An exhibition contractor needs a remote-controlled, wheeled ground vehicle with a gripper arm for one technical college's demonstration hall. Students drive it among visitors, pick small work from a stand and put it down in an open bay on top. They should be able to see how the arm works, and mend it with ordinary tools.

The vehicle must turn on the spot. It works indoors at 5 to 35 °C and crosses damp paving between buildings, but stays out of rain. One push must stop wheels and arm, and nothing may restart until somebody presses start. Loss of radio must stop the wheels within 1 s. The hall's 12 V lead-battery charger has a 5.5 × 2.1 mm plug.

For the college's rocketry club, the right side carries inert display pieces: a closed tube about half a metre long with a dummy hand fitting, three finned model rockets and a lever. None may have wiring, a valve or a release.

The maker is a small prototype workshop for metal, wood and plastics, with printers and an electronics bench. Local firms cast, mould, cut, weld, form and coat for it.

| Target | Limit |
|---|---|
| Quantity | 1 a year |
| Mass, bay load included | 25 kg at most |
| Length × width × height, arm folded | 800 × 650 × 650 mm at most |
| Speed on the level | 0.3 m/s at least |
| Ground clearance | 25 mm at least |
| Ramp | 1:12, driven, and held without power |
| Work gripped | 50 g, up to 40 mm wide |
| Pick-up point | on a stand 250 mm high, 300 mm ahead of the nose |
| Clear bay | 400 × 190 × 30 mm, for 1 kg |
| Supply | 12 V, 170 W rated |
| Running time | 20 min of mixed work |
| Price | €5,000 |

---

**1. Turning on the spot sizes the drive**

The ramp is easy. At 25 kg on 1:12, the pull is 25 × 9.81 × 0.083 = 20 N, or 1.0 N m over all the 100 mm wheels. Turning on the spot drags the tyres sideways and costs more.

I choose eight wheels, with axles 139.5 mm apart and a track of 396 mm. Their mean distance from the middle is 139.5 mm. With friction of 0.7, the turn needs 0.7 × 245 N × 0.1395 m / 0.396 m × 0.05 m = 3.0 N m a side. Four motors of 1 N m give 4 N m.

- Four wheels on the end axles would need 4.5 N m a side, or 2.3 N m from each motor.
- One motor a side would need three chain runs to reach four axles, each with its own tension to set.

So each wheel gets its own 12 V worm gearmotor. At 70 rpm the speed is 0.37 m/s. The worms hold the vehicle on the ramp without current, so it needs no brakes.

**2. Eight like wheel units under a flat floor**

The wheels are bought steel and rubber trolley wheels, which serves the price. Each runs on a 10 mm seat of a C45 axle in two sealed 6000 bearings. If only two wheels touch, each carries 123 N at 27.5 mm from the outer bearing's middle. If they also drag sideways with a friction of 0.7, the axle sees 123 × (27.5 + 0.7 × 50) / 98 mm³ = 78 MPa. Doubled for the notch at the seat's shoulder, that is 156 MPa, below the 250 MPa or so that C45 bears in rotating bending.

Both bearings slide into one bore in a milled aluminium block, so they line up from one set-up. Two M10 screws, 84 mm apart, clamp the block through an angle rail, the plywood floor and a metal strip that spreads their load. The strip's inner edge turns up 28 mm against spray.

An Oldham coupling keeps bending off the motor's shaft. The motor stands up through the floor, so its plug stays indoors. Apart from the wheels and the hub adapters inside them, the gearboxes are then the lowest parts, 30 mm above the ground.

**3. A box that can be altered with a screwdriver**

A folded aluminium hull would be lighter, but most small fittings would need a nut or an insert. For one vehicle at this price, I route the hull from 6, 12 and 18 mm plywood and saw the top bars from spruce. The router cuts the tenons, pockets and windows without tooling.

Two layers of 18 mm bars on the deck make a bay 36 mm deep. It is 240 mm wide, or 216 mm between its side runners. No bar closes its front, where round work would roll off on the ramp, so a 1.5 mm aluminium lip is screwed to the deck's edge. It stands 22 mm above the floor, 2 mm higher than the middle of 40 mm work, and a notch lets the servo leads out. Each side panel comes off by six screws. A hatch in the bay opens over the electronics.

**4. Keeping motors off the arm**

The upper arm and forearm are each 240 mm long. With estimated masses, the shoulder holds 9.81 × (0.13 × 0.12 + 0.19 × 0.24) = 0.60 N m with the work in the jaws. The servo is rated at 0.7 N m and stalls at 2.0 N m. A 60 g servo at the elbow would add 0.14 N m and pass the rating.

Both servos therefore sit at the shoulder. One turns the upper arm; the other pulls the forearm's 40 mm tail through a crank and rod. The elbow needs 9.81 × (0.09 × 0.12 + 0.10 × 0.24) = 0.34 N m of the same 0.7 N m.

Levelling rods keep the hand flat without a wrist motor. The upper rod alone loses its leverage where it lines up with its pins, at 141° from forward, inside the arm's travel. A second rod, set 39° out of phase, still has 40 × sin 39° = 25 mm there. By itself, the second would have only about 7 mm at either end of the travel.

The arm's plates and links are laser-cut cast acrylic, clear or white, which leaves the mechanism in view and needs no tooling. Most pivot holes are reamed, and their pins are brass. The web and the wrist block are faced to 8 mm, so their sheet's tolerance does not eat the pivots' end play.

**5. Turntable and jaws**

A 6805 bearing takes the arm's tipping moment, about 1 N m at full reach. On the ramp, the turntable's servo sees only about 0.083 × 1 = 0.08 N m of it, against 0.7 N m. The servo's case drives the plate through two pins in a notch, which keeps tilt off its shaft.

Two toothed fingers close together from one micro servo. Its rated 0.06 N m gives each jaw 0.03 / 0.043 = 0.7 N. With silicone faces at a friction of 0.7, they hold 0.98 N; the work weighs 0.49 N.

**6. A display that cannot work**

The aluminium tube is closed at both ends by glued plugs. The rocket bodies and the fitting are solid prints, with only blind sockets and fin slots. Bought lined pipe clamps hold the tube and one rocket to the right panel, which is dressed on the bench. A plate on two posts carries the other two rockets and the lever.

**7. Stopping, supply and leads**

- A 12 V, 7 Ah lead battery feeds a 30 A fuse. The driver limits each side to 11 A, so all loads together reach about 27 A.
- The stop button drops a self-holding relay that cuts wheels, servos and controller. Only the start button closes it again.
- The controller is to stop the wheels half a second after the signal is lost.
- The servo leads loop freely from the turntable to a clip and a grommet in the deck. The gripper's lead passes through the shoulder's axis, so arm movement does not pull it.
- Both end panels unplug.

**Making**

- Routed plywood: hull boards and hatch.
- Sawn: spruce bars, aluminium angles and tubes.
- Laser-cut, and bent where needed: strips, runners, bay lip, battery tray, motor brackets.
- Laser-cut acrylic: arm, fan guard, camera window.
- Milled or turned: bearing blocks, axles, adapters, turntable housing and hub, pivots.
- Printed: rocket bodies, grip, cap, fitting.
- Bought: motors, couplings, wheels, bearings, servos, battery, electrical units, clamps and screws.

**Assembly and service**

1. Build eight wheel units and bolt them under the floor.
2. Fit the electrics on the floor.
3. Add the cross wall, dressed end panels, deck, bars and bay lip.
4. Fit the turntable, then upper arm, forearm, rods and hand.
5. Wire the electrics, route the leads, set the limits, and try stop and start with the wheels raised.
6. Close the side panels and hatch.

**Check against the brief**

| Target | Verdict |
|---|---|
| One a year | Met; no part needs its own mould or die |
| Mass | Estimated 20 kg, 21 kg with bay load; to be weighed |
| Size | Met: about 694 × 562 × 580 mm, over jaws, stop button, axle ends and rocket fins |
| Speed | Met: 0.37 m/s at rated motor speed |
| Clearance | Met: 30 mm |
| Ramp | Met by calculation; the worms hold |
| Turning on the spot | 3.0 of 4 N m with all wheels loaded alike; to be tested on the hall's floor. If only the end axles carry, each motor there needs 2.3 N m, above its 2.0 N m peak, so the tyres' load sharing must be worked out first |
| Work | Width met: the hooks open to about 51 mm. The 50 g take 0.60 of 0.7 N m at the shoulder with estimated masses; to be tested |
| Pick-up point | Met with the arm servos of section 4, still to be checked with self-locking ones; it needs about 84° between the links, and the jaws reach down to 194 mm |
| Bay | Met: about 478 × 216 × 35 mm clear behind the lead grommet, over the hatch's rubber cup. On a 50 mm strip of the 6 mm hatch, 1 kg gives 9.81 × 176 / 4 / 300 mm³ = 1.4 MPa, against about 30 MPa for plywood |
| Putting work in the bay | Met, but only on the front strip of its floor. Round work up to 40 mm wide touches the lip at 20 mm or lower, below its 22 mm edge, and cannot roll over it. With the turntable at 88°, the fully open jaws reach 296 mm ahead of the vehicle's middle; the lip stands at 300 mm. One degree of play would take that gap, so the controller must go to 90°, where it is about 11 mm |
| Supply | Met for driving with the arm at rest: motors, fan, camera and lamps take 154 W, and the controller, receiver, markers and relay a few watts more. With every servo stalled as well, 154 + 12 × 3.8 = 200 W passes the limit, so the controller must slow the wheels while the arm works. Driving and arm work together are to be measured; short peaks are higher |
| Running time | To be tested; the battery holds 84 Wh nominal, less at high current. At 154 W, 20 min would take 4.3 Ah, more than such a battery usually gives at 13 A; the mean load of mixed work is still to be calculated |
| Stop, restart and radio loss | Missed for the arm, which loses power but sinks from a working pose; wheels, turntable, restart and radio loss to be tested |
| Charger | Met: 5.5 × 2.1 mm socket |
| Temperature and damp paving | To be tested; in the running gear, only the axle bearings are specified as sealed, and the gearmotors' seals must be settled with their supplier |
| Visible arm, ordinary tools | Met: open linkage, screws and panels; a few glued pieces are replaced with their plates |
| Inert display | Met: closed or solid pieces with no valve or release. No cable is tied to them, since even one connected to nothing would be wiring on a display piece |
| Price | Not costed; plywood, trolley wheels and tool-free processes serve it, but self-locking arm servos will add to it. Parts and hours must be costed against €5,000 before release |

One weak spot I cannot accept: the arm sinks if power is cut in a working pose, and parking it folded on a rest does not help a hand beneath it. The shoulder and elbow must get self-locking worm-geared servos rated at 0.7 N m or more, which cost more and take more room in the turret; the rods must still pass them at the pick-up point.

I accept these weak spots:
- The jaws cannot reach the ground.
- The controller must keep 23 to 143° between the links, lower the jaws into the bay only with the turntable at 90°, and lift them over the bay's lip before the turntable turns, or parts can meet.
- The lower levelling rod's pivots pass the upper arm by 2.3 mm, and play may use most of that.
- The wheels have no encoders, so the vehicle cannot measure its path.

The model below still shows arm servos that do not lock. I will not release the vehicle until they are replaced.

design.py (build123d, millimetres) builds the pieces and their assembly, and ends with product, the parts list, where each made piece names the folder of its shop programs. Its other words: bodies: what moves as one, the first standing still; joins: how the copies of a body hold; joints: a tree, each at 0 in the pose drawn; stops: copies that meet at the end of a range; loops: pins that close a linkage; couples: gears, screws, belts and cables; rolls: how it runs on the floor; cables: drawn only; order: each copy with the way it comes from, and how far; show: about six seconds of the product at work; along: threaded on before the wire is fixed; yearly: how many are made in a year; spec: the ratings, loads, sizes and flows of such a product; drives: what moves each axis; tools: tool points with their payload. Part 1 of 4:

FILE: design.py
"""Eight-wheeled skid-steer ground vehicle with a parallel-link gripper arm. x is forward, the right side is -y."""
from math import acos, atan2, cos, degrees, hypot, pi, radians, sin, tan

from build123d import *


# ---------------------------------------------------------------- hull (heights are from the ground)
LENGTH, WIDTH, TOP = 600, 360, 375
THICK_PLY, THIN_PLY, HATCH_PLY = 18, 12, 6
INNER_X, INNER_Y = LENGTH / 2 - THICK_PLY, WIDTH / 2 - THIN_PLY
DECK_TOP = TOP - 2 * THICK_PLY
DECK_Z = DECK_TOP - THICK_PLY
END_WIDTH, END_Z = 366, 69
FLOOR_Z = 96
FLOOR_TOP = FLOOR_Z + THIN_PLY
SIDE_Z = 134
ROUTER_R = 3.5  # inside corners of routed boards
TENON_WIDTH, TENON, MORTISE_LENGTH, MORTISE_DEPTH = 300, 6, 322, 6.5
TENON_THICK, TENON_PLAY = 10, 0.5  # routed to size whatever the board measures; the play takes four coats of 0.06
WALL_X, WALL_WINDOW, WALL_WINDOW_Z = -146, (280, 160), 208
WALL_FOOT_Y, WALL_HEAD_Y = 140, 110  # the heads under the floor lie inboard of the rails
POCKET_R, SIDE_POCKET_DEPTH, END_POCKET_DEPTH = 12, 7, 12  # lightening pockets in the inner faces
POCKETS = {  # middle and size of each
    "left": [((-67, 226), (374, 140)), ((212, 226), (84, 140))],
    "right": [((58, 226), (240, 140)), ((-222, 226), (64, 140))],
    "deck": [((-192, 0), (64, 216))],
    "front": [((s * 97, 196), (44, 148)) for s in (-1, 1)] + [((s * 148, 250), (28, 80)) for s in (-1, 1)],
    "rear": [((s * 122, 196), (72, 148)) for s in (-1, 1)] + [((0, 151), (148, 58)), ((0, 294), (164, 28))],
}
BAR_WIDTH, REAR_BAR_WIDTH = 60, 70
BAR_Y = (WIDTH - BAR_WIDTH) / 2
BAY_Y = WIDTH / 2 - BAR_WIDTH
REAR_BAR_X = (REAR_BAR_WIDTH - LENGTH) / 2
BAR_SCREW_X, REAR_BAR_SCREW_Y = (-255, -5, 235), 70
BAR_SLOT_X, BAR_SLOT, BAR_SLOT_INSET, REAR_SLOT = (-130, 115), (210, 38), 4, (110, 40)  # lightening slots under the top bars
FLOOR_SCREW_Y, SIDE_SCREW_Z = (-135, 0, 135), (146, 212, 300)  # each side panel comes off by these six screws
SIDE_Y, SIDE_PLAY = (WIDTH - THIN_PLY) / 2, 0.5
HATCH_X, HATCH, HATCH_LEDGE, HATCH_SCREWS = 50, (366, 212), 18, (348, 150)  # the hatch lifts out between the runners
FINGER_HOLE_AT, FINGER_HOLE = (0, -70), 20  # a rubber finger cup shuts it
BRACKET_Y, BRACKET_LEG, BRACKET_WALL, BRACKET_WIDTH, BRACKET_HOLE = 108, 40, 6, 20, 30
GROMMET_AT, GROMMET_D = (258, -30), 14
CLIP_X, CLIP_BORE, LOOM_BORE, CLIP_WALL, CLIP_TAB = 286, 5, 12, 1, 7  # P-clips grip the arm's leads and the looms
CLIP_SCREW = (CLIP_X, GROMMET_AT[1] + CLIP_BORE / 2 + CLIP_TAB)
STRIP_WIDTH, STRIP_WALL = 66, 28  # its inner edge is turned up behind the side slot, against spray from the tyres
BAY_STOP, BAY_STOP_X, BAY_STOP_HOLE = (20, 10, 2, 16), 298, 13  # leg on the bar, leg into the bay, wall, height
LIP, LIP_NOTCH, LIP_SCREW_Y = (236, 22, 16), (10, 2), (-90, 0, 90)  # width, and reach above and below the deck's top; width of the notch, and its reach below the deck's top
RUNNER_X, RUNNER_LENGTH, RUNNER_HEIGHT, RUNNER_FLANGE, RUNNER_PITCH = 18, 496, 22, 12, 234
RUNNER_SCREW_Z = TOP - 9
THIN_SHEET, SHEET, PLATE = 0.91, 1.52, 3.04
THIN_BEND, MOUNT_BEND = 1, 3  # inside radii; other sheet is bent at its own thickness
TEE_NUT_D = 5.5
CLEAR = {2: 2.2, 3: 3.2, 3.5: 3.8, 4: 4.5, 5: 5.5, 6: 6.6, 8: 9, 10: 11}
LEAD_IN = 0.5
PILOT = {3: 2.1, 3.5: 2.5, 4: 2.8}
SUNK_HEAD = {d: 2.24 * d for d in (3, 4, 8)}  # ISO 10642
WIDE_WASHER = (5.3, 15, 1.2)  # DIN 9021 M5: bore, outside, thickness

# ---------------------------------------------------------------- running gear
WHEEL_D, WHEEL_WIDTH, WHEEL_Y, RIM_D = 100, 30, 198, 63
WHEEL_WEB, WHEEL_HUB, WHEEL_PCD = 2, 17, 35
AXLE_PITCH, AXLE_Z = 139.5, WHEEL_D / 2
AXLE_X = [(k - 1.5) * AXLE_PITCH for k in range(4)]
RAIL, RAIL_WALL, RAIL_LENGTH = 30, 2, 2 * INNER_X - 2
BOLT_PITCH, OUTER_Y = 84, 168
BOLT_X = [x + s * BOLT_PITCH / 2 for x in AXLE_X for s in (-1, 1)]
BLOCK_LENGTH, BLOCK_WIDTH, BLOCK_FOOT, BLOCK_BOSS, BLOCK_CORNER = 102, 28, 12, 17, 6
BLOCK_HEIGHT, BLOCK_Y = FLOOR_Z - RAIL_WALL - AXLE_Z, 177
BLOCK_LIP, BLOCK_BORE, END_FLOAT = 2.5, 21, 0.2  # both bearings slide in one bore, between its lip and the retainer
RETAINER_SCREWS, RETAINER_THREAD = [(12, -12), (-12, 12)], 9
AXLE_BEARING = (10, 26, 8)  # bearing 6000 C3: bore, outside, width
AXLE_SEAT_D = AXLE_BEARING[1] + 0.01  # H7
AXLE_D, AXLE_SLIDE_D, AXLE_STUB_D, AXLE_END_Y = 12, 9.95, 9.98, 230
AXLE_JOURNAL_D = AXLE_BEARING[0] + 0.01  # m5
ADAPTER_Y = BLOCK_Y - BLOCK_LIP
OUTER_SHOULDER_Y = ADAPTER_Y - AXLE_BEARING[2]
INNER_SHOULDER_Y = BLOCK_Y - BLOCK_WIDTH + END_FLOAT + AXLE_BEARING[2]
AXLE_BODY = OUTER_SHOULDER_Y - INNER_SHOULDER_Y
AXLE_SEAT, AXLE_RELIEF = AXLE_BEARING[2], (6.4, 2.5)
AXLE_THREAD_FROM = WHEEL_Y + WHEEL_HUB - 1 - INNER_SHOULDER_Y
AXLE_LENGTH = AXLE_END_Y - INNER_SHOULDER_Y
ADAPTER_LENGTH = WHEEL_Y - WHEEL_WEB / 2 - ADAPTER_Y
ADAPTER_NOSE, ADAPTER_BOSS_D, ADAPTER_FLANGE, ADAPTER_SCREW = (14, 6.5), 22, (44, 6), 11.5
FLAT, ADAPTER_FLAT = 0.5, 8
COUPLING_Y, COUPLING_D, COUPLING_LENGTH, COUPLING_HUB = 116, 25, 30, 10  # Oldham coupling with clamp hubs
AXLE_STUB = INNER_SHOULDER_Y - (COUPLING_Y + COUPLING_LENGTH - COUPLING_HUB)
MOTOR_Y, GEARBOX, GEARBOX_BELOW = 112, (40, 58, 34), 20  # face and box of each wheel's worm gearmotor
MOTOR_D, MOTOR_LENGTH, MOTOR_PLUG = 31, 57, (12, 7, 11)  # the motor stands up through the floor, so its plug is indoors
MOTOR_PILOT, MOTOR_SHAFT = (14, 1.5), (8, 14)
MOTOR_SCREWS = [(x, z) for x in (-14, 14) for z in (-12, 30)]  # four M4 round the shaft
MOTOR_AXIS_Y, MOTOR_TOP = MOTOR_Y - GEARBOX[2] / 2, GEARBOX[1] - GEARBOX_BELOW + MOTOR_LENGTH
MOUNT_SHEET, MOUNT_WIDTH, MOUNT_FOOT, MOUNT_BELOW = 2.28, 52, 32, 19
MOUNT_SCREWS = [(x, y) for x in (-20, 20) for y in (15, 26)]  # from the axle and from the motor's face

# ---------------------------------------------------------------- electrics
BATTERY_X, BATTERY = -14, (151, 65, 94)  # 12 V 7 Ah block
STRAP_WIDTH, STRAP_FOOT, STRAP_PAD, TRAY_LIP = 24, 24, 2, 16
BATTERY_Z, TRAY_WIDTH = FLOOR_TOP + SHEET, BATTERY[1] + 1
STRAP_SPAN = BATTERY[0] + 1
STRAP_HOLES = STRAP_SPAN + 2 * STRAP_FOOT - 12
EAR = 4  # thickness of the lugs of the bought units
UNITS = {  # middle on the floor, size of the case, pitch of its two screws
    "Fuse block": ((0, 86), (70, 40, 22), 84),
    "Main fuse": ((-32, 50), (32, 20, 22), 46),
    "Charge fuse": ((32, 50), (32, 20, 22), 46),
    "Relay": ((140, 88), (50, 34, 36), 64),
    "Converter": ((232, -6), (54, 40, 20), 68),
    "Receiver": ((232, -54), (36, 24, 10), 50),
}
CONNECTORS = {"Rear connector": ((-205, 10), 7), "Front connector": ((246, 48), 4)}  # middle on the floor and poles
POLE, CONNECTOR_LENGTH = 8, 42
SILL_Z = WALL_WINDOW_Z - WALL_WINDOW[1] / 2
LOOM_CLIPS = {"sill": (WALL_X, 52, SILL_Z), "rear": (-100, 52, FLOOR_TOP), "middle": (76, 48, FLOOR_TOP), "front": (200, 48, FLOOR_TOP)}
PANEL_CLIPS = [(-56, 135), (56, 135), (0, 246)]  # on the front panel's inner face
DECK_CLIPS = [(256, -72), (256, 20), (256, 72)]  # under the deck
PCB = 1.6
DRIVER_AT, DRIVER, DRIVER_HOLES = (138, 26), (84, 62), (77, 55)
BOARD_AT, BOARD, BOARD_HOLES = (135, -48), (90, 64), (80, 54)
BOARD_SOCKETS = {"supply": (-38, -6), "turntable": (-24, -25), "shoulder": (-9, -25), "elbow": (6, -25), "gripper": (21, -25),
                 "receiver": (-18, 26), "driver": (4, 26), "right marker": (39, -10), "left marker": (39, 10)}
SWITCH_Z, SWITCH_WINDOW, SWITCH_PLATE, SWITCH_SCREWS = 230, (124, 52), (156, 84), (142, 70)
STOP_X, ROCKER_X, START_AT, JACK_AT, ROCKER = -34, 10, (44, 12), (46, -15), (22, 30)

# ---------------------------------------------------------------- front
RING_Z, RING_D, RING_WALL, RING_LENGTH, RING_GROOVE = 195, 140, 3, 47, 4
RING_SEAT = (RING_D + 0.4, RING_D - 2 * RING_WALL - 1)
FAN, FAN_DEPTH, FAN_HOLES, FAN_BORE = 92, 25, 82.5, 88  # 92 mm fan
FAN_STANDOFF, FACE_SHEET, FACE_OPENING, SPOKE = 15, 1.9, 100, 9
GUARD_RING = (33, 37)  # radii of the ring that keeps fingers out of the fan
BOSS_FLATS, BOSS_HEIGHT = 36, 9
CAMERA_Z, CAMERA_FRAME, CAMERA_OPENING, CAMERA_SCREWS, CAMERA_WINDOW = 293, (68, 34), (46, 25), 57, 2
CAMERA, CAMERA_LUGS, CAMERA_HOLE = (30, 30, 16), 42, 16
LAMP_Y, LAMP_Z, LAMP_BLOCK = 147, 175, (54, 38, 16)
LAMP_SCREWS, LAMP_THREAD, LAMP_HOLE, LAMP_STEM, LAMP_BORE = [(-16, 10), (16, -10)], 13.5, 21, 30, 10.2
MARKER_Z, MARKER_NECK, MARKER_HEX, MARKER_NOSE = 350, (11, 6), (19, 15), (16, 9)
MARKER_SPIGOT, MARKER_SEAT, MARKER_BORE, MARKER_WAY_X = (7, 16), (6, 8), 3.4, 272

# ---------------------------------------------------------------- inert display pieces on the right side
TUBE_D, TUBE_WALL, TUBE_X, TUBE_Z = 48, 1.5, (-255, 280), 200
TUBE_CLAMP_X = (-172, 212)
CLAMP_LINER, CLAMP_BAND, CLAMP_BOSS = 2.5, 1.5, 9
CLAMP_REACH = CLAMP_LINER + CLAMP_BAND + CLAMP_BOSS
TUBE_Y = -(WIDTH / 2 + TUBE_D / 2 + CLAMP_REACH)
PLUG_HEAD, PLUG_SPIGOT, TAIL_PLUG_HEAD = 13, 10, 4
STUB_D, STUB_WALL, STUB_LENGTH, STUB_SOCKET, STUB_SOCKET_D = 22, 1, 48, 10, 22.5
FITTING_X = TUBE_X[0] - TAIL_PLUG_HEAD + 2 * STUB_SOCKET - STUB_LENGTH
FITTING_WIDTH, TRIGGER_WIDTH = 28, 10
FITTING_OUTLINE = [(0, -21), (0, 17), (-4, 33), (-14, 33), (-36, -3), (-14, -26)]
TRIGGER_ARCS = [(-15, -20), (-12, -56), (12, -86), (14, -82), (-3, -56), (-5, -18)]
NIPPLE_AT, NIPPLE_ANGLE, NIPPLE_D, NIPPLE_LENGTH, NIPPLE_SPIGOT = (-2, 27), 40, 11, 20, (6, 8)
ROCKET_D, ROCKET_TAIL, ROCKET_FRONT, ROCKET_DIP = 23, 87, 34, 7.5  # tail and front of the body are from the clamp
NOSE_D, NOSE_TIP_D, NOSE_LENGTH, NOSE_SPIGOT = 24, 13, 84, (14, 12)
FIN_ROOT, FIN_SPAN, FIN_TAB, FIN_SLOT, FIN_BACK = 60, 29, 5, 1.8, 13
ROCKET_X, ROCKET_Z, ROCKET_SPACER, ROCKET_SPACER_D = -105, 253, 20, 14
CARRIER_X, CARRIER_Z = -100, (259, 205)
POST_D, POST_LENGTH, POST_THREAD, POST_X, POST_Z = 10, 87, 14, (-123, -77), 232
CARRIER_Y = -(WIDTH / 2 + WIDE_WASHER[2] + POST_LENGTH)
LEVER_AT, LEVER_EYE, LEVER_NECK, LEVER_ANGLES, LEVER_TANG = (-119, 183), 16, 48, (208, 228), 50
LEVER_WIDTH, LEVER_THICK = 12, 4.76
GRIP_D, GRIP_LENGTH, GRIP_FROM, CAP_D, CAP_LENGTH, CAP_SOCKET = 19, 84, 4, 25, 20, 8
STAY_D, STAY_FROM = 3, (-2, -8, -19)
STUDS = {60: (236, 235), 25: (-72, 256)}  # the two bright M6 studs that stand out of the panel: length and place

# ---------------------------------------------------------------- arm
ACRYLIC, THICK_ACRYLIC = 3, 4
TURN_X, TURN_Y = 256, -149
BASE, BASE_SCREWS, BASE_HOLE = (84, 74), (70, 38), 22
HOUSING, HOUSING_HEIGHT, HOUSING_CORNER, HOUSING_SCREWS = 54, 12, 10, 40
TURN_BEARING = (25, 37, 7)  # bearing 6805: bore, outside, width
TURN_SEAT_D, TURN_JOURNAL_D = TURN_BEARING[1] - 0.08, TURN_BEARING[0] + 0.01  # press fits
RETAINER_BORE = 34.5  # the retainer holds the outer ring down in its acetal seat
HEAD_RELIEF = (8, 3)  # room in the bar for the heads under the base plate
HOUSING_RELIEF, HUB_BORE, HUB_SHOULDER, HUB_FLANGE, HUB_SCREWS = (33, 1), 21.5, (28, 2.5), (42, 4.5), (14, 31)
HOUSING_Z = TOP + THICK_ACRYLIC
HOUSING_TOP = HOUSING_Z + HOUSING_HEIGHT
RISER_Z, RISER = HOUSING_TOP + HUB_SHOULDER[1] + HUB_FLANGE[1], (40, 10)
TURRET_Z = RISER_Z + ACRYLIC
TURRET_TOP = TURRET_Z + THICK_ACRYLIC
TURRET_R, TURRET_TAIL, TURRET_WIDTH, DRIVER_HOLE = 36, 92, 62, 8
CROSS_BLOCK_X, CROSS_BLOCK, CROSS_SCREWS = (-66, 24), (10, 12), 24
REST_WIDTH, REST_HEIGHT, REST_PAD = 14, 48.8, 2  # the folded arm lies on a clear finger of the rear block
SERVO_FLOAT, TORQUE_PIN, TORQUE_PLAY = 0.8, (5.5, 6), 0.1  # the turntable's servo stands on its horn alone, 1 mm clear of the plate
LEAD_SLEEVE, LEAD_DEPTH, LEAD_NOTCH = (3, 3.6, 3), 40, (5, 4.2)  # where a servo's lead leaves, and its way through the cheek
SERVO, SERVO_OFFSET, SERVO_EARS, SERVO_HOLES = (41.3, 20.3), 10.3, 54, (48.5, 10)  # standard servo
SERVO_BACK, SERVO_EAR, SERVO_FACE, SERVO_ANGLE = 44.5, (17.5, 15), 7.5, 42  # depths from the face of the horn
HORN_D, HORN, HORN_PCD, HORN_ACCESS = 20, 2.5, 14, 5.8  # 25-tooth disc horn with four M3, and a hole over its middle screw
MICRO, MICRO_OFFSET, MICRO_EARS, MICRO_HOLES = (23, 12), 5.5, 32.5, 28  # micro servo
MICRO_BACK, MICRO_EAR, MICRO_FACE, MICRO_HORN_PCD = 31.5, (15.5, 13), 9, 11
LINK, CRANK = 240, 40
UPPER_ANGLE, FORE_ANGLE = 169.3, 12.5  # degrees from forward
LEVEL_PINS = {"upper": (33, 141), "lower": (40, 180)}  # radius and angle
LOWER_BOW, LOWER_KNEE, LOWER_R = 11.5, 24, 6  # the lower rod is bowed round the shoulder's horn and the elbow
NECK_X, NECK_R, NECK_WIDTH = 31, 60, 7.4  # the hollow behind the level rod's head passes over the servo's ear
WRIST_PIN = (32, 46)
UPPER_R, FORE_R, LEVEL_R, ROD_R, LOBE_R = (13, 11), (12, 7), 11, 7, 7
UPPER_SPACERS, FORE_SPACERS = (36, 165), (39, 170)  # the folded forearm lies on the upper arm by its first spacer
WEB_X, WEB_R, HORN_WASHER_D = (24, 172), 4.5, 22  # the web makes one beam of the upper arm's plates
PIVOT_D, PIN_D, BARREL_FLANGE = 5, 4.95, (7, 2)
SLEEVE_FLANGE, SLEEVE_FLOAT = 9, 0.35  # 0.15 N m on an M3 is 250 N, or 4.5 MPa under this flange
FLOAT = 0.25  # end play on each side of a link: cast sheet may be 8% over its thickness
LOWER_EYE_D = 5.2  # the third of three parallel links needs play, or the linkage binds
LOWER_SHEET, SHORT_FLANGE = 2, 1.2  # the lower rod and its barrels' hexagons are thin, to pass the upper arm with all play taken up
THICK_WASHER = (3.2, 9, 1)  # DIN 7349 M3: keeps the screw's tip inside the short barrel at the elbow
SPACER_D, WASHER = 8, 0.5
ARM_Y = TURN_Y + 3  # middle plane of the links; what follows is measured across from it
UPPER_V = 4
FORE_V = UPPER_V + ACRYLIC + 1 + FLOAT
FORE_OUT = FORE_V + ACRYLIC
PLATE_V = 13.5
LOWER_V = PLATE_V - WASHER - FLOAT
CRANK_V = -10
FAR_HORN_V, NEAR_HORN_V = UPPER_V + ACRYLIC, CRANK_V - ACRYLIC
FAR_CHEEK_V, NEAR_CHEEK_V = FAR_HORN_V + SERVO_EAR[0], NEAR_HORN_V - SERVO_EAR[0]
CHEEK_GAP = FAR_CHEEK_V - NEAR_CHEEK_V
BARREL, SHORT_BARREL = ACRYLIC + 2 * FLOAT, LOWER_SHEET + 2 * FLOAT
SPACERS = {"Tail spacer": -NEAR_HORN_V + WASHER - FORE_OUT, "Short spacer": FAR_CHEEK_V - WASHER - BARREL - PLATE_V - ACRYLIC,
           "Link spacer": 10, "Long spacer": FAR_CHEEK_V - LOWER_V - FLOAT, "Elbow spacer": PLATE_V - FLOAT - FORE_OUT, "Fore spacer": 2 * FORE_V}
BOARD_Z = FLOOR_TOP + SPACERS["Short spacer"]
IDLER_D, IDLER_SPIGOT, IDLER_COLLAR = 23, ACRYLIC - 0.3, -CRANK_V - UPPER_V - ACRYLIC - 2 * FLOAT
CHEEK_OUTLINE = [(-75, 0), (31, 0), (43, 51), (26, 76), (-16, 75), (-37, 40), (-46, 18), (-75, 18)]
WRIST_SCREWS, WRIST_TOE = [(21.5, -7), (21.5, -16)], (22, -23)
GRIPPER_DROP, GRIPPER_X, GRIPPER_SCREW_X = 30.5, 50, (23, 34)
FINGER_MODULE, FINGER_TEETH, FINGER_PRESSURE, FINGER_BACKLASH, FINGER_LENGTH, FINGER_FACE = 2, 13, 25, 0.45, 48, 3
JAW_FROM, JAW_HOOK_X, JAW_HOOK, JAW_HEIGHT, PAD = 22, (40, 45), 6, 12, 0.8  # clear hooked jaws under the blades, faced with clear silicone
GRIP_X = 43  # from the fingers' pivots to the middle of the work
FINGER_V = FINGER_MODULE * FINGER_TEETH / 2


def polar(radius, angle):
    return Vector(radius * cos(radians(angle)), radius * sin(radians(angle)))


def corners(length, width, x=0, y=0):
    return [(x + i * length / 2, y + j * width / 2) for i in (-1, 1) for j in (-1, 1)]


def ring_of(diameter, count, start=0):
    return [tuple(polar(diameter / 2, start + 360 * k / count))[:2] for k in range(count)]


SHOULDER = Vector(TURN_X + 17, 453.5)  # points of the linkage are (x, height)
ELBOW = SHOULDER + polar(LINK, UPPER_ANGLE)
WRIST = ELBOW + polar(LINK, FORE_ANGLE)
TAIL = polar(-CRANK, FORE_ANGLE)
LEVER_KNEE = polar(LEVER_NECK, LEVER_ANGLES[0])
LEVER_Y = CARRIER_Y - PLATE - LEVER_THICK / 2
CAP_AT = Vector(LEVER_AT) + LEVER_KNEE + polar(GRIP_FROM + GRIP_LENGTH - CAP_SOCKET, LEVER_ANGLES[1])
CAP_STAY = CAP_AT + polar(CAP_SOCKET + 5, LEVER_ANGLES[1])
STAY_TOP = Vector(FITTING_X, TUBE_Y, TUBE_Z) + Vector(STAY_FROM)
STAY_FOOT = Vector(CAP_STAY.X, LEVER_Y, CAP_STAY.Y)
STAY_WAY = (STAY_FOOT - STAY_TOP).normalized()
STAY_LENGTH = round((STAY_FOOT - STAY_TOP).length)
CAP_FRAME = Plane((CAP_AT.X, LEVER_Y, CAP_AT.Y), (0, 1, 0), (cos(radians(LEVER_ANGLES[1])), 0, sin(radians(LEVER_ANGLES[1]))))
FITTING_FRAME = Plane((FITTING_X, TUBE_Y, TUBE_Z), (1, 0, 0), (0, -1, 0))
CHEEK_AXIS = SHOULDER - Vector(TURN_X, TURRET_TOP)
UP = (Align.CENTER, Align.CENTER, Align.MIN)
DOWN = (Align.CENTER, Align.CENTER, Align.MAX)


# ---------------------------------------------------------------- shared features
def lobes(*circles):
    """The outline that a band takes round circles (centre, radius), given anticlockwise."""
    circles = [(Vector(c), r) for c, r in circles]
    pairs = list(zip(circles, circles[1:] + circles[:1]))
    normals = [degrees(atan2((b - a).Y, (b - a).X) - acos((r - s) / (b - a).length)) for (a, r), (b, s) in pairs]
    with BuildSketch() as outline:
        with BuildLine():
            for k, ((a, r), (b, s)) in enumerate(pairs):
                CenterArc(a, r, normals[k - 1], (normals[k] - normals[k - 1]) % 360)
                Line(a + polar(r, normals[k]), b + polar(s, normals[k]))
        make_face()
    return outline.sketch


def section(*points):
    """Half the section of a round piece: (radius, height) about z."""
    with BuildSketch(Plane.XZ) as half:
        Polygon(*points, align=None)
    return half.sketch


def drill(points, d, z=0, depth=None, sunk=None, way=(0, 0, 1)):
    """Holes from the face that looks along way. A point is (x, y) at height z, or (x, y, z)."""
    with Locations(*[Plane((*p, z)[:3], z_dir=way).location for p in map(tuple, points)]):
        if sunk:
            Cone(d / 2, sunk / 2, (sunk - d) / 2, align=DOWN, mode=Mode.SUBTRACT)
        if depth:
            Cylinder(d / 2, depth, align=DOWN, mode=Mode.SUBTRACT)
        else:
            Hole(d / 2)


def bent_strip(points, thickness, radius):
    """The section of a bent sheet from the corners of its outline: one face, then the other one back."""
    with BuildSketch() as strip:
        Polygon(*points, align=None)
        half = len(points) // 2
        for k in range(1, half - 1):
            a, b, c = (Vector(p) for p in points[k - 1:k + 2])
            near, far = b, Vector(points[-1 - k])
            if ((a - b).normalized() + (c - b).normalized()).dot(far - near) < 0:
                near, far = far, near
            for corner, r in ((far, radius), (near, radius + thickness)):
                fillet(strip.vertices().sort_by_distance(corner)[0], r)
    return strip.sketch


# ---------------------------------------------------------------- hull
UNIT_SCREWS = [(x + s * pitch / 2, y) for (x, y), _, pitch in UNITS.values() for s in (-1, 1)]
BOARD_SCREWS = corners(*DRIVER_HOLES, *DRIVER_AT) + corners(*BOARD_HOLES, *BOARD_AT)
STRAP_SCREWS = [(BATTERY_X + s * STRAP_HOLES / 2, 0) for s in (-1, 1)]
CONNECTOR_SCREWS = [(x, y + s * (poles * POLE / 2 + 6)) for (x, y), poles in CONNECTORS.values() for s in (-1, 1)]
LOOM_SCREWS = {name: (x, y + LOOM_BORE / 2 + CLIP_TAB, z) for name, (x, y, z) in LOOM_CLIPS.items()}
CLIP_REACH = CLIP_BORE / 2 + CLIP_TAB
MOUNT_PILOTS = [(axle + x, s * (MOTOR_Y + y)) for axle in AXLE_X for s in (-1, 1) for x, y in MOUNT_SCREWS]
FLOOR_SCREWS = [(y, FLOOR_Z + TENON_THICK / 2) for y in FLOOR_SCREW_Y]
SIDE_SCREWS = [(s * SIDE_Y, z) for s in (-1, 1) for z in SIDE_SCREW_Z]
DECK_SCREWS = [(WALL_X, s * WALL_HEAD_Y) for s in (-1, 1)]
DECK_BOLTS = corners(2 * (INNER_X - BRACKET_HOLE), 2 * BRACKET_Y)
BAR_SCREWS = [(x, s * BAR_Y) for x in BAR_SCREW_X for s in (-1, 1)] + [(REAR_BAR_X, s * REAR_BAR_SCREW_Y) for s in (-1, 1)]
RUNNER_SCREW_X = [RUNNER_X + k * RUNNER_PITCH for k in (-1, 0, 1)]
EDGE_PILOT = 22


def pockets(name):
    with BuildSketch() as plan:
        for middle, size in POCKETS[name]:
            with Locations(middle):
                RectangleRounded(*size, POCKET_R)
    return plan.sketch


def make_floor():
    with BuildPart() as floor:
        with BuildSketch() as plan:
            Rectangle(2 * INNER_X, WIDTH)
            Rectangle(2 * (INNER_X + TENON), TENON_WIDTH)
            fillet([v for v in plan.vertices() if abs(v.X) < INNER_X + 1 and abs(v.Y) < WIDTH / 2 - 1], ROUTER_R)
        extrude(amount=THIN_PLY)
        with Locations(*[(s * (INNER_X + TENON), 0, TENON_THICK) for s in (-1, 1)]):
            Box(2 * TENON, WIDTH, THIN_PLY, align=UP, mode=Mode.SUBTRACT)
        drill([(x, s * OUTER_Y) for x in BOLT_X for s in (-1, 1)], CLEAR[10])
        drill([(x, s * MOTOR_AXIS_Y) for x in AXLE_X for s in (-1, 1)], MOTOR_D + 2)
        drill(MOUNT_PILOTS, PILOT[3.5])
        drill([(WALL_X, s * WALL_FOOT_Y) for s in (-1, 1)], CLEAR[3.5])
        drill(STRAP_SCREWS, TEE_NUT_D)
        drill(UNIT_SCREWS + BOARD_SCREWS + CONNECTOR_SCREWS + [(x, y) for x, y, z in LOOM_SCREWS.values() if z == FLOOR_TOP], PILOT[3])
        for s in (-1, 1):
            drill([(s * (INNER_X + TENON), y) for y in FLOOR_SCREW_Y], PILOT[3], TENON_THICK / 2, EDGE_PILOT + 2, way=(s, 0, 0))
    return floor.part


def end_panel():
    """What the front and rear panels share; z = 0 is the inner face."""
    with BuildPart() as panel:
        with Locations((0, (END_Z + DECK_Z) / 2)):
            Box(END_WIDTH, DECK_Z - END_Z, THICK_PLY, align=UP)
        with BuildSketch():
            with Locations((0, FLOOR_Z + TENON_THICK / 2)):
                SlotOverall(MORTISE_LENGTH, TENON_THICK + TENON_PLAY)
        extrude(amount=MORTISE_DEPTH, mode=Mode.SUBTRACT)
        drill(FLOOR_SCREWS + SIDE_SCREWS, CLEAR[3], THICK_PLY, sunk=6)
        drill([(s * BRACKET_Y, DECK_Z - BRACKET_HOLE) for s in (-1, 1)], CLEAR[4], THICK_PLY, sunk=SUNK_HEAD[4])
    return panel.part


def make_front_panel():
    with BuildPart() as panel:
        add(end_panel())
        extrude(pockets("front"), amount=END_POCKET_DEPTH, mode=Mode.SUBTRACT)
        with BuildSketch(Plane.XY.offset(THICK_PLY)):
            with Locations((0, RING_Z)):
                Circle(RING_SEAT[0] / 2)
                Circle(RING_SEAT[1] / 2, mode=Mode.SUBTRACT)
        extrude(amount=-RING_GROOVE, mode=Mode.SUBTRACT)
        drill([(0, RING_Z)], FAN_BORE)
        drill(corners(FAN_HOLES, FAN_HOLES, 0, RING_Z), CLEAR[4])
        drill([(0, CAMERA_Z)], CAMERA_HOLE)
        drill([(s * pitch / 2, CAMERA_Z) for pitch in (CAMERA_SCREWS, CAMERA_LUGS) for s in (-1, 1)], PILOT[3])
        drill([(y, z + CLIP_REACH) for y, z in PANEL_CLIPS], PILOT[3], 0, 13, way=(0, 0, -1))
        drill([(s * LAMP_Y, LAMP_Z) for s in (-1, 1)], LAMP_HOLE)
        drill([(s * LAMP_Y + x, LAMP_Z + z) for s in (-1, 1) for x, z in LAMP_SCREWS], CLEAR[4])
    return panel.part


def make_rear_panel():
    with BuildPart() as panel:
        add(end_panel())
        extrude(pockets("rear"), amount=END_POCKET_DEPTH, mode=Mode.SUBTRACT)
        with BuildSketch():
            with Locations((0, SWITCH_Z)):
                RectangleRounded(*SWITCH_WINDOW, 8)
        extrude(amount=THICK_PLY, mode=Mode.SUBTRACT)
        drill(corners(*SWITCH_SCREWS, 0, SWITCH_Z), PILOT[3], THICK_PLY, 12)
    return panel.part


def side_panel():
    """z = 0 is the inner face."""
    with BuildPart() as panel:
        with Locations((0, (SIDE_Z + DECK_Z) / 2)):
            Box(2 * INNER_X, DECK_Z - SIDE_Z, THIN_PLY, align=UP)
        for s in (-1, 1):
            drill([(s * INNER_X, z) for z in SIDE_SCREW_Z], PILOT[3], THIN_PLY / 2, EDGE_PILOT, way=(s, 0, 0))
    return panel.part


def make_left_panel():
    with BuildPart() as panel:
        add(side_panel())
        extrude(pockets("left"), amount=SIDE_POCKET_DEPTH, mode=Mode.SUBTRACT)
    return panel.part


def make_right_panel():
    with BuildPart() as panel:
        add(side_panel())
        extrude(pockets("right"), amount=SIDE_POCKET_DEPTH, mode=Mode.SUBTRACT)
        drill([(x, TUBE_Z) for x in TUBE_CLAMP_X] + [(ROCKET_X, ROCKET_Z)], CLEAR[8], sunk=SUNK_HEAD[8], way=(0, 0, -1))
        drill([(x, POST_Z) for x in POST_X], CLEAR[5])
        drill(STUDS.values(), CLEAR[6])
    return panel.part


def make_cross_wall():
    foot, step = FLOOR_TOP + THIN_SHEET, SIDE_Z - SIDE_PLAY
    with BuildPart() as wall:
        with BuildSketch() as face:
            with Locations((0, (foot + DECK_Z) / 2)):
                Rectangle(2 * INNER_Y, DECK_Z - foot)
            with Locations((0, (foot + step) / 2)):
                Rectangle(WIDTH, step - foot)
            with Locations(*[(s * INNER_Y, step) for s in (-1, 1)]):
                Circle(ROUTER_R + 2, mode=Mode.SUBTRACT)  # relief for the corner of the side panel
            with Locations((0, WALL_WINDOW_Z)):
                RectangleRounded(*WALL_WINDOW, 20, mode=Mode.SUBTRACT)
        extrude(amount=THICK_PLY)
        drill([(s * WALL_FOOT_Y, foot) for s in (-1, 1)], PILOT[3.5], THICK_PLY / 2, EDGE_PILOT, way=(0, -1, 0))
        drill([(s * WALL_HEAD_Y, DECK_Z) for s in (-1, 1)], PILOT[3], THICK_PLY / 2, EDGE_PILOT, way=(0, 1, 0))
        drill([LOOM_SCREWS["sill"][1:]], PILOT[3], THICK_PLY / 2, 13, way=(0, 1, 0))
    return wall.part


def make_deck():
    with BuildPart() as deck:
        Box(LENGTH, WIDTH, THICK_PLY, align=UP)
        with BuildSketch(Plane.XY.offset(THICK_PLY)):
            with Locations((HATCH_X, 0)):
                RectangleRounded(HATCH[0] + 1, HATCH[1] + 1, HATCH_LEDGE + 0.5)
        extrude(amount=-HATCH_PLY, mode=Mode.SUBTRACT)
        with BuildSketch():
            with Locations((HATCH_X, 0)):
                RectangleRounded(HATCH[0] - 2 * HATCH_LEDGE, HATCH[1] - 2 * HATCH_LEDGE, 10)
            with Locations(*[(x, s * (BAR_Y - BAR_SLOT_INSET)) for x in BAR_SLOT_X for s in (-1, 1)]):
                SlotOverall(*BAR_SLOT)
            with Locations((REAR_BAR_X + BAR_SLOT_INSET, 0)):
                SlotOverall(*REAR_SLOT, rotation=90)
        extrude(amount=THICK_PLY, mode=Mode.SUBTRACT)
        extrude(pockets("deck"), amount=END_POCKET_DEPTH, mode=Mode.SUBTRACT)
        drill([(x + CLIP_REACH, y) for x, y in DECK_CLIPS], PILOT[3], 0, 13, way=(0, 0, -1))
        drill(corners(*HATCH_SCREWS, HATCH_X), TEE_NUT_D)
        drill(DECK_SCREWS, CLEAR[3], THICK_PLY, sunk=6)
        drill(DECK_BOLTS, CLEAR[4], THICK_PLY, sunk=SUNK_HEAD[4])
        drill(BAR_SCREWS, PILOT[4])
        drill([GROMMET_AT], GROMMET_D)
        drill([CLIP_SCREW], PILOT[3])
        drill([(LENGTH / 2, y) for y in LIP_SCREW_Y], PILOT[3], THICK_PLY / 2, 14, way=(1, 0, 0))
        drill([(MARKER_WAY_X, s * BAR_Y) for s in (-1, 1)], MARKER_SPIGOT[0])
    return deck.part


def make_hatch():
    with BuildPart() as hatch:
        with BuildSketch():
            RectangleRounded(*HATCH, HATCH_LEDGE)
        extrude(amount=HATCH_PLY)
        drill(corners(*HATCH_SCREWS), CLEAR[4], HATCH_PLY, sunk=SUNK_HEAD[4])
        drill([FINGER_HOLE_AT], FINGER_HOLE)
    return hatch.part


def make_lower_bar():
    with BuildPart() as bar:
        with BuildSketch():
            Rectangle(LENGTH, BAR_WIDTH)
            with Locations(*[(x, 0) for x in BAR_SLOT_X]):
                SlotOverall(*BAR_SLOT, mode=Mode.SUBTRACT)
        extrude(amount=THICK_PLY)
        drill([(x, 0) for x in BAR_SCREW_X], CLEAR[4])
        drill([(MARKER_WAY_X, 0)], MARKER_SPIGOT[0])
        drill([(LENGTH / 2, 0)], MARKER_SPIGOT[0], MARKER_Z - DECK_TOP, LENGTH / 2 - MARKER_WAY_X - 2, way=(1, 0, 0))
    return bar.part


def top_bar(bay):
    """bay is the side, +1 or -1 in y, that carries the runner."""
    with BuildPart() as bar:
        Box(LENGTH, BAR_WIDTH, THICK_PLY, align=UP)
        drill([(x, 0) for x in BAR_SCREW_X], CLEAR[4], THICK_PLY, sunk=8)
        drill([(x, bay * BAR_WIDTH / 2) for x in RUNNER_SCREW_X + [BAY_STOP_X - BAY_STOP_HOLE]], PILOT[3], RUNNER_SCREW_Z - TOP + THICK_PLY, 14, way=(0, bay, 0))
    return bar.part


def make_left_bar():
    with BuildPart() as bar:
        add(top_bar(-1))
    return bar.part


def make_right_bar():
    with BuildPart() as bar:
        add(top_bar(1))
        drill(corners(*BASE_SCREWS, TURN_X, TURN_Y + BAR_Y), PILOT[3], THICK_PLY, 14)
        drill(corners(HOUSING_SCREWS, HOUSING_SCREWS, TURN_X, TURN_Y + BAR_Y), HEAD_RELIEF[0], THICK_PLY, HEAD_RELIEF[1])
    return bar.part


def make_rear_bar():
    with BuildPart() as bar:
        Box(REAR_BAR_WIDTH, 2 * BAY_Y, THICK_PLY, align=UP)
        drill([(0, s * REAR_BAR_SCREW_Y) for s in (-1, 1)], CLEAR[4], THICK_PLY, sunk=8)
    return bar.part


def make_deck_bracket():
    leg, t = BRACKET_LEG, BRACKET_WALL
    with BuildPart() as bracket:
        with BuildSketch(Plane.XZ):
            Polygon((0, 0), (leg, 0), (leg, t), (t, t), (t, leg), (0, leg), align=None)
        extrude(amount=BRACKET_WIDTH / 2, both=True)
        drill([(BRACKET_HOLE, 0)], 4)
        drill([(0, 0, BRACKET_HOLE)], 4, way=(1, 0, 0))
    return bracket.part


def make_bay_stop():
    """The leg on the bar lies on z = 0 and runs along +x."""
    long, short, t, height = BAY_STOP
    with BuildPart() as stop:
        with BuildSketch(Plane.XZ):
            Polygon((0, 0), (long, 0), (long, t), (t, t), (t, short), (0, short), align=None)
        extrude(amount=height / 2, both=True)
        drill([(BAY_STOP_HOLE, 0)], CLEAR[3])
    return stop.part


def make_bay_lip():
    """Keeps round work aboard on a ramp; y = 0 is the deck's top, and the arm's leads leave through the notch."""
    width, high, low = LIP
    gap, under = LIP_NOTCH
    with BuildPart() as lip:
        with BuildSketch() as face:
            with Locations((0, (high - low) / 2)):
                RectangleRounded(width, high + low, 3)
            with Locations((GROMMET_AT[1], high)):
                RectangleRounded(gap, 2 * (high + under), 3, mode=Mode.SUBTRACT)
            fillet([v for v in face.vertices() if abs(v.Y - high) < 0.01 and abs(v.X - GROMMET_AT[1]) < gap], 2)
        extrude(amount=SHEET)
        drill([(y, -THICK_PLY / 2) for y in LIP_SCREW_Y], CLEAR[3])
    return lip.part


def make_strip():
    """Spreads the load of the bolt heads, and keeps spray from the boards; y = 0 is the outer edge."""
    w, h, t = STRIP_WIDTH, STRIP_WALL, THIN_SHEET
    with BuildPart() as strip:
        with BuildSketch(Plane.YZ):
            add(bent_strip([(0, 0), (w, 0), (w, h), (w - t, h), (w - t, t), (0, t)], t, THIN_BEND))
        extrude(amount=INNER_X - 0.5, both=True)
        with Locations((WALL_X, w)):
            Box(THICK_PLY + 2, 8, h, align=UP, mode=Mode.SUBTRACT)
        drill([(x, WIDTH / 2 - OUTER_Y) for x in BOLT_X], CLEAR[10])
        drill([(WALL_X, WIDTH / 2 - WALL_FOOT_Y)], CLEAR[3.5])
    return strip.part


def make_left_strip():
    with BuildPart() as strip:
        add(mirror(make_strip(), Plane.XZ, mode=Mode.PRIVATE))
    return strip.part


def make_runner():
    """The web lies on z = 0; y = 0 is the top edge."""
    h, f, t = RUNNER_HEIGHT, RUNNER_FLANGE, THIN_SHEET
    with BuildPart() as runner:
        with BuildSketch(Plane.YZ):
            add(bent_strip([(0, f), (0, 0), (-h, 0), (-h, f), (t - h, f), (t - h, t), (-t, t), (-t, f)], t, THIN_BEND))
        extrude(amount=RUNNER_LENGTH / 2, both=True)
        drill([(x - RUNNER_X, RUNNER_SCREW_Z - TOP) for x in RUNNER_SCREW_X], CLEAR[3])
    return runner.part


# ---------------------------------------------------------------- running gear
def make_rail():
    with BuildPart() as rail:
        with BuildSketch(Plane.YZ):
            Polygon((0, 0), (RAIL, 0), (RAIL, RAIL_WALL), (RAIL_WALL, RAIL_WALL), (RAIL_WALL, RAIL), (0, RAIL), align=None)
        extrude(amount=RAIL_LENGTH / 2, both=True)
        drill([(x, WIDTH / 2 - OUTER_Y) for x in BOLT_X], CLEAR[10])
    return rail.part


def make_bearing_block():
    """z = 0 is the outer face; the bore for both bearings opens toward +z."""
    foot = BLOCK_HEIGHT - BLOCK_FOOT
    with BuildPart() as block:
        with BuildSketch() as face:
            RectangleRounded(2 * BLOCK_BOSS, 2 * BLOCK_BOSS, BLOCK_CORNER)
            Rectangle(2 * BLOCK_BOSS, foot, align=(Align.CENTER, Align.MIN))
            with Locations((0, foot + BLOCK_FOOT / 2)):
                Rectangle(BLOCK_LENGTH, BLOCK_FOOT)
            fillet([v for v in face.vertices() if abs(v.Y - foot) < 0.01 and abs(v.X) < BLOCK_LENGTH / 2 - 1], 7)
            fillet([v for v in face.vertices() if abs(v.X) > BLOCK_LENGTH / 2 - 1], 2)
        extrude(amount=BLOCK_WIDTH)
        drill([(0, 0)], BLOCK_BORE)
        drill([(0, 0)], AXLE_SEAT_D, BLOCK_WIDTH, BLOCK_WIDTH - BLOCK_LIP, sunk=AXLE_SEAT_D + 2 * LEAD_IN)
        drill(RETAINER_SCREWS, 3, BLOCK_WIDTH, RETAINER_THREAD)
        drill([(s * BOLT_PITCH / 2, BLOCK_HEIGHT) for s in (-1, 1)], 10, BLOCK_Y - OUTER_Y, BLOCK_FOOT, way=(0, 1, 0))
    return block.part


def make_axle_retainer():
    with BuildPart() as retainer:
        with BuildSketch():
            RectangleRounded(2 * BLOCK_BOSS, 2 * BLOCK_BOSS, BLOCK_CORNER)
        extrude(amount=SHEET)
        drill([(0, 0)], BLOCK_BORE)
        drill(RETAINER_SCREWS, CLEAR[3])
    return retainer.part


def make_axle():
    """z = 0 is the inner shoulder, +z runs out to the wheel, and the flat looks along +x."""
    seat, body, slide, thread = AXLE_JOURNAL_D / 2, AXLE_D / 2, AXLE_SLIDE_D / 2, AXLE_THREAD_FROM
    stub, relief, run_out = AXLE_STUB_D / 2, AXLE_RELIEF[0] / 2, thread + AXLE_RELIEF[1]
    with BuildPart() as axle:
        revolve(section((0, -AXLE_STUB), (stub - 0.5, -AXLE_STUB), (stub, 0.5 - AXLE_STUB), (stub, -AXLE_SEAT - 1), (seat, -AXLE_SEAT),
                        (seat, 0), (body, 0), (body, AXLE_BODY), (seat, AXLE_BODY), (seat, AXLE_BODY + AXLE_SEAT), (slide, AXLE_BODY + AXLE_SEAT + 1),
                        (slide, thread - 0.4), (slide - 0.4, thread), (relief, thread), (relief, run_out), (4, run_out), (4, AXLE_LENGTH - 0.8),
                        (3.2, AXLE_LENGTH), (0, AXLE_LENGTH)), Axis.Z)
        with Locations((AXLE_BEARING[0] / 2 - FLAT, 0, ADAPTER_Y + ADAPTER_SCREW - INNER_SHOULDER_Y)):
            Box(2, AXLE_D, ADAPTER_FLAT, align=(Align.MIN, Align.CENTER, Align.CENTER), mode=Mode.SUBTRACT)
    return axle.part


def make_hub_adapter():
    """The nose at z = 0 bears on the inner ring of the bearing."""
    bore, nose, boss, flange = AXLE_BEARING[0] / 2, ADAPTER_NOSE[0] / 2, ADAPTER_BOSS_D / 2, ADAPTER_FLANGE[0] / 2
    under, top = ADAPTER_LENGTH - ADAPTER_FLANGE[1], ADAPTER_LENGTH
    with BuildPart() as adapter:
        revolve(section((bore, 0.4), (bore + 0.4, 0), (nose, 0), (nose, ADAPTER_NOSE[1]), (boss - 0.5, ADAPTER_NOSE[1]), (boss, ADAPTER_NOSE[1] + 0.5),
                        (boss, under), (flange, under), (flange, top - 0.5), (flange - 0.5, top), (bore, top)), Axis.Z)
        drill(ring_of(WHEEL_PCD, 3, 60), 4)
        drill([(boss, 0, ADAPTER_SCREW)], 4, depth=boss, way=(1, 0, 0))
    return adapter.part


def make_motor_bracket():
    """The gearbox bears on z = 0 with its shaft on the z axis; the foot lies against the floor, toward +y."""
    top, t = FLOOR_Z - AXLE_Z, MOUNT_SHEET
    with BuildPart() as bracket:
        with BuildSketch(Plane.YZ):
            add(bent_strip([(-MOUNT_BELOW, 0), (top, 0), (top, MOUNT_FOOT), (top - t, MOUNT_FOOT), (top - t, t), (-MOUNT_BELOW, t)], t, MOUNT_BEND))
        extrude(amount=MOUNT_WIDTH / 2, both=True)
        fillet(bracket.edges().filter_by(Axis.Z).group_by(Axis.Y)[0], 12)
        drill([(0, 0)], MOTOR_PILOT[0] + 0.3)
        drill(MOTOR_SCREWS, CLEAR[4])
        drill([(x, top, y) for x, y in MOUNT_SCREWS], CLEAR[3.5], depth=t, way=(0, 1, 0))
    return bracket.part


def make_battery_strap():
    a, h, t = STRAP_SPAN / 2, BATTERY[2] + STRAP_PAD, SHEET
    b = a + t + STRAP_FOOT
    with BuildPart() as strap:
        with BuildSketch(Plane.XZ):
            add(bent_strip([(-b, 0), (-a, 0), (-a, h), (a, h), (a, 0), (b, 0), (b, t), (a + t, t), (a + t, h + t), (-a - t, h + t), (-a - t, t), (-b, t)], t, t))
        extrude(amount=STRAP_WIDTH / 2, both=True)
        drill([(s * STRAP_HOLES / 2, 0) for s in (-1, 1)], CLEAR[4])
    return strap.part


def make_battery_tray():
    a, h, t = TRAY_WIDTH / 2, TRAY_LIP, SHEET
    with BuildPart() as tray:
        with BuildSketch(Plane.YZ):
            add(bent_strip([(-a - t, h), (-a - t, 0), (a + t, 0), (a + t, h), (a, h), (a, t), (-a, t), (-a, h)], t, t))
        extrude(amount=STRAP_SPAN / 2 + t + STRAP_FOOT, both=True)
        drill([(s * STRAP_HOLES / 2, 0) for s in (-1, 1)], CLEAR[4])
    return tray.part


def make_switch_plate():
    with BuildPart() as plate:
        with BuildSketch():
            RectangleRounded(*SWITCH_PLATE, 5)
            with Locations((ROCKER_X, 0)):
                Rectangle(ROCKER[0] + 0.2, ROCKER[1] + 0.2, mode=Mode.SUBTRACT)
        extrude(amount=SHEET)
        drill([(STOP_X, 0)], 22.3)  # IEC 60947-5 hole for a 22 mm button
        drill([START_AT], 16.2)
        drill([JACK_AT], 8.2)
        drill(corners(*SWITCH_SCREWS), CLEAR[3])
    return plate.part


def make_control_board():
    with BuildPart() as board:
        Box(*BOARD, PCB, align=UP)
        drill(corners(*BOARD_HOLES), CLEAR[3])
    return board.part


# ---------------------------------------------------------------- front
def tube(d, wall, length):
    with BuildPart() as piece:
        Cylinder(d / 2, length, align=UP)
        Hole(d / 2 - wall)
    return piece.part


def make_front_ring():
    return tube(RING_D, RING_WALL, RING_LENGTH)

def make_face_plate():
    with BuildPart() as plate:
        with BuildSketch() as face:
            Circle(RING_D / 2)
            RegularPolygon(FACE_OPENING / 2, 6, major_radius=False, rotation=30, mode=Mode.SUBTRACT)
            fillet([v for v in face.vertices() if hypot(v.X, v.Y) < RING_D / 2 - 1], 2)
        extrude(amount=FACE_SHEET)
        drill(corners(FAN_HOLES, FAN_HOLES), CLEAR[4])
    return plate.part


def make_fan_guard():
    with BuildPart() as guard:
        with BuildSketch() as windows:
            Circle(FACE_OPENING / 2 - 2)
            Circle(GUARD_RING[1], mode=Mode.SUBTRACT)
            Circle(GUARD_RING[0])
            Circle(BOSS_FLATS / 2 + 4, mode=Mode.SUBTRACT)
            for k in range(4):
                Rectangle(RING_D, SPOKE, rotation=45 * k, mode=Mode.SUBTRACT)
            fillet(windows.vertices(), 1.5)
        Cylinder(RING_D / 2 - RING_WALL - 0.5, ACRYLIC, align=UP)
        extrude(windows.sketch, amount=ACRYLIC, dir=(0, 0, 1), mode=Mode.SUBTRACT)
        drill(corners(FAN_HOLES, FAN_HOLES) + [(0, 0)], CLEAR[4])
    return guard.part


def make_front_boss():
    with BuildPart() as boss:
        with BuildSketch() as face:
            RegularPolygon(BOSS_FLATS / 2, 6, major_radius=False, rotation=30)
            fillet(face.vertices(), 1.5)
        extrude(amount=BOSS_HEIGHT)
        drill([(0, 0)], CLEAR[4])
    return boss.part


def make_camera_frame():
    with BuildPart() as frame:
        with BuildSketch():
            RectangleRounded(*CAMERA_FRAME, 2)
            RectangleRounded(*CAMERA_OPENING, 1.5, mode=Mode.SUBTRACT)
        extrude(amount=PLATE)
        drill([(s * CAMERA_SCREWS / 2, 0) for s in (-1, 1)], CLEAR[3])
    return frame.part


def make_camera_window():
    with BuildPart() as window:
        with BuildSketch():
            RectangleRounded(*CAMERA_FRAME, 2)
        extrude(amount=CAMERA_WINDOW)
        drill([(s * CAMERA_SCREWS / 2, 0) for s in (-1, 1)], CLEAR[3])
    return window.part


def make_lamp_block():
    with BuildPart() as block:
        with BuildSketch():
            RectangleRounded(*LAMP_BLOCK[:2], 1.5)
        extrude(amount=LAMP_BLOCK[2])
        drill([(0, 0)], LAMP_BORE)
        drill(LAMP_SCREWS, 4, 0, LAMP_THREAD, way=(0, 0, -1))
    return block.part


def make_marker_holder():
    bore, spigot, neck, nose = MARKER_BORE / 2, MARKER_SPIGOT[0] / 2 - 0.05, MARKER_NECK[0] / 2, MARKER_NOSE[0] / 2
    low, high = MARKER_NECK[1], MARKER_NECK[1] + MARKER_HEX[1]
    end, seat = high + MARKER_NOSE[1], MARKER_SEAT[0] / 2
    with BuildPart() as holder:
        with BuildSketch(Plane.XY.offset(low)):
            RegularPolygon(MARKER_HEX[0] / 2, 6, major_radius=False)
        extrude(amount=MARKER_HEX[1])
        revolve(section((0, -MARKER_SPIGOT[1]), (spigot - 0.5, -MARKER_SPIGOT[1]), (spigot, 0.5 - MARKER_SPIGOT[1]), (spigot, 0), (neck, 0), (neck, high),
                        (nose, high), (nose, end - 1), (nose - 1, end), (0, end)), Axis.Z)
        drill([(0, 0)], 2 * bore)
        drill([(0, 0)], 2 * seat, end, MARKER_SEAT[1])
    return holder.part


# ---------------------------------------------------------------- inert display pieces
def make_side_tube():
    return tube(TUBE_D, TUBE_WALL, TUBE_X[1] - TUBE_X[0])


def plug(head, edge):
    """Closes the tube for good; its shoulder is z = 0."""
    outer, spigot = TUBE_D / 2, TUBE_D / 2 - TUBE_WALL - 0.2
    with BuildPart() as piece:
        revolve(section((0, -PLUG_SPIGOT), (spigot - 1, -PLUG_SPIGOT), (spigot, 1 - PLUG_SPIGOT), (spigot, 0), (outer, 0), (outer, head - edge), (outer - edge, head), (0, head)), Axis.Z)
    return piece.part


def make_front_plug():
    with BuildPart() as piece:
        add(plug(PLUG_HEAD, 3))
    return piece.part


def make_tail_plug():
    with BuildPart() as piece:
        add(plug(TAIL_PLUG_HEAD, 1))
        drill([(0, 0)], STUB_SOCKET_D, TAIL_PLUG_HEAD, STUB_SOCKET)
    return piece.part


def make_stub():
    return tube(STUB_D, STUB_WALL, STUB_LENGTH)


def make_fitting():
    """A solid dummy of a blow gun, seen from the right side; the stub enters at the origin."""
    stay_top, stay_way = FITTING_FRAME.to_local_coords(STAY_TOP), FITTING_FRAME.to_local_coords(STAY_TOP + STAY_WAY) - FITTING_FRAME.to_local_coords(STAY_TOP)
    with BuildPart() as fitting:
        with BuildSketch() as body:
            Polygon(*FITTING_OUTLINE, align=None)
            fillet(body.vertices(), 3)
        extrude(amount=FITTING_WIDTH / 2, both=True)
        with BuildSketch():
            with BuildLine():
                ThreePointArc(*TRIGGER_ARCS[:3])
                Line(*TRIGGER_ARCS[2:4])
                ThreePointArc(*TRIGGER_ARCS[3:])
                Line(TRIGGER_ARCS[-1], TRIGGER_ARCS[0])
            make_face()
        extrude(amount=TRIGGER_WIDTH / 2, both=True)
        drill([(10, 0, 0)], STUB_SOCKET_D, depth=10 + STUB_SOCKET, way=(1, 0, 0))
        mouth = Vector(NIPPLE_AT) + polar(10, NIPPLE_ANGLE)
        drill([mouth], NIPPLE_D + 2.5, depth=10, way=polar(1, NIPPLE_ANGLE))
        drill([mouth], NIPPLE_SPIGOT[0] + 0.4, depth=10.5 + NIPPLE_SPIGOT[1], way=polar(1, NIPPLE_ANGLE))
        drill([stay_top + stay_way * 12], STAY_D + 0.4, depth=12, way=stay_way)
    return fitting.part


def make_nipple():
    spigot, collar, end = NIPPLE_SPIGOT[0] / 2, NIPPLE_D / 2, NIPPLE_LENGTH
    with BuildPart() as nipple:
        revolve(section((0, -NIPPLE_SPIGOT[1]), (spigot, -NIPPLE_SPIGOT[1]), (spigot, 0), (collar, 0), (collar, 7), (collar - 1, 8), (collar - 1, 13),
                        (collar - 2, 14), (collar - 2, end - 0.5), (collar - 2.5, end), (0, end)), Axis.Z)
    return nipple.part


def make_stay():
    with BuildPart() as stay:
        Cylinder(STAY_D / 2, STAY_LENGTH, align=UP)
    return stay.part


def make_lever():
    """The screw's hole is the origin."""
    with BuildPart() as lever:
        with BuildSketch():
            Circle(LEVER_EYE / 2)
            SlotCenterPoint(LEVER_KNEE / 2, LEVER_KNEE, LEVER_WIDTH)
            tang = polar(LEVER_TANG, LEVER_ANGLES[1])
            SlotCenterPoint(LEVER_KNEE + tang / 2, LEVER_KNEE + tang, LEVER_WIDTH)
        extrude(amount=LEVER_THICK)
        drill([(0, 0)], CLEAR[4])
    return lever.part


def make_grip():
    with BuildPart() as grip:
        Cylinder(GRIP_D / 2, GRIP_LENGTH, align=UP)
        chamfer(grip.edges().filter_by(GeomType.CIRCLE).sort_by(Axis.Z)[0], 3)
        Box(LEVER_THICK + 0.4, LEVER_WIDTH + 0.4, LEVER_TANG + LEVER_WIDTH / 2 - GRIP_FROM, align=UP, mode=Mode.SUBTRACT)
    return grip.part


def make_grip_cap():
    foot = CAP_FRAME.to_local_coords(STAY_TOP + STAY_WAY * STAY_LENGTH)
    way = (CAP_FRAME.to_local_coords(STAY_TOP) - foot).normalized()
    with BuildPart() as cap:
        Cylinder(CAP_D / 2, CAP_LENGTH, align=UP)
        chamfer(cap.edges().filter_by(GeomType.CIRCLE).sort_by(Axis.Z)[-1], 2)
        drill([(0, 0)], GRIP_D + 0.4, 0, CAP_SOCKET, way=(0, 0, -1))
        drill([foot + way * 20], STAY_D + 0.4, depth=20.3, way=way)
    return cap.part


def make_rocket_body():
    """An inert dummy; z = 0 is the middle of its clamp, and one fin lies along +x."""
    with BuildPart() as body:
        with Locations((0, 0, -ROCKET_TAIL)):
            Cylinder(ROCKET_D / 2, ROCKET_TAIL + ROCKET_FRONT, align=UP)
        chamfer(body.edges().filter_by(GeomType.CIRCLE).sort_by(Axis.Z)[0], 1)
        with Locations((0, 0, FIN_BACK - ROCKET_TAIL - 0.2)):
            with PolarLocations(ROCKET_D / 2, 3):
                Box(2 * FIN_TAB, FIN_SLOT, FIN_ROOT + 0.4, align=UP, mode=Mode.SUBTRACT)
        drill([(0, 0)], NOSE_SPIGOT[0] + 0.3, ROCKET_FRONT, NOSE_SPIGOT[1] + 1)
    return body.part


def make_rocket_nose():
    spigot = NOSE_SPIGOT[0] / 2
    with BuildPart() as nose:
        revolve(section((0, -NOSE_SPIGOT[1]), (spigot - 0.5, -NOSE_SPIGOT[1]), (spigot, 0.5 - NOSE_SPIGOT[1]), (spigot, 0), (NOSE_D / 2, 0), (NOSE_D / 2, 8),
                        (NOSE_TIP_D / 2, NOSE_LENGTH), (0, NOSE_LENGTH)), Axis.Z)
        fillet(nose.edges().filter_by(GeomType.CIRCLE).sort_by(Axis.Z)[-1], 3)
    return nose.part
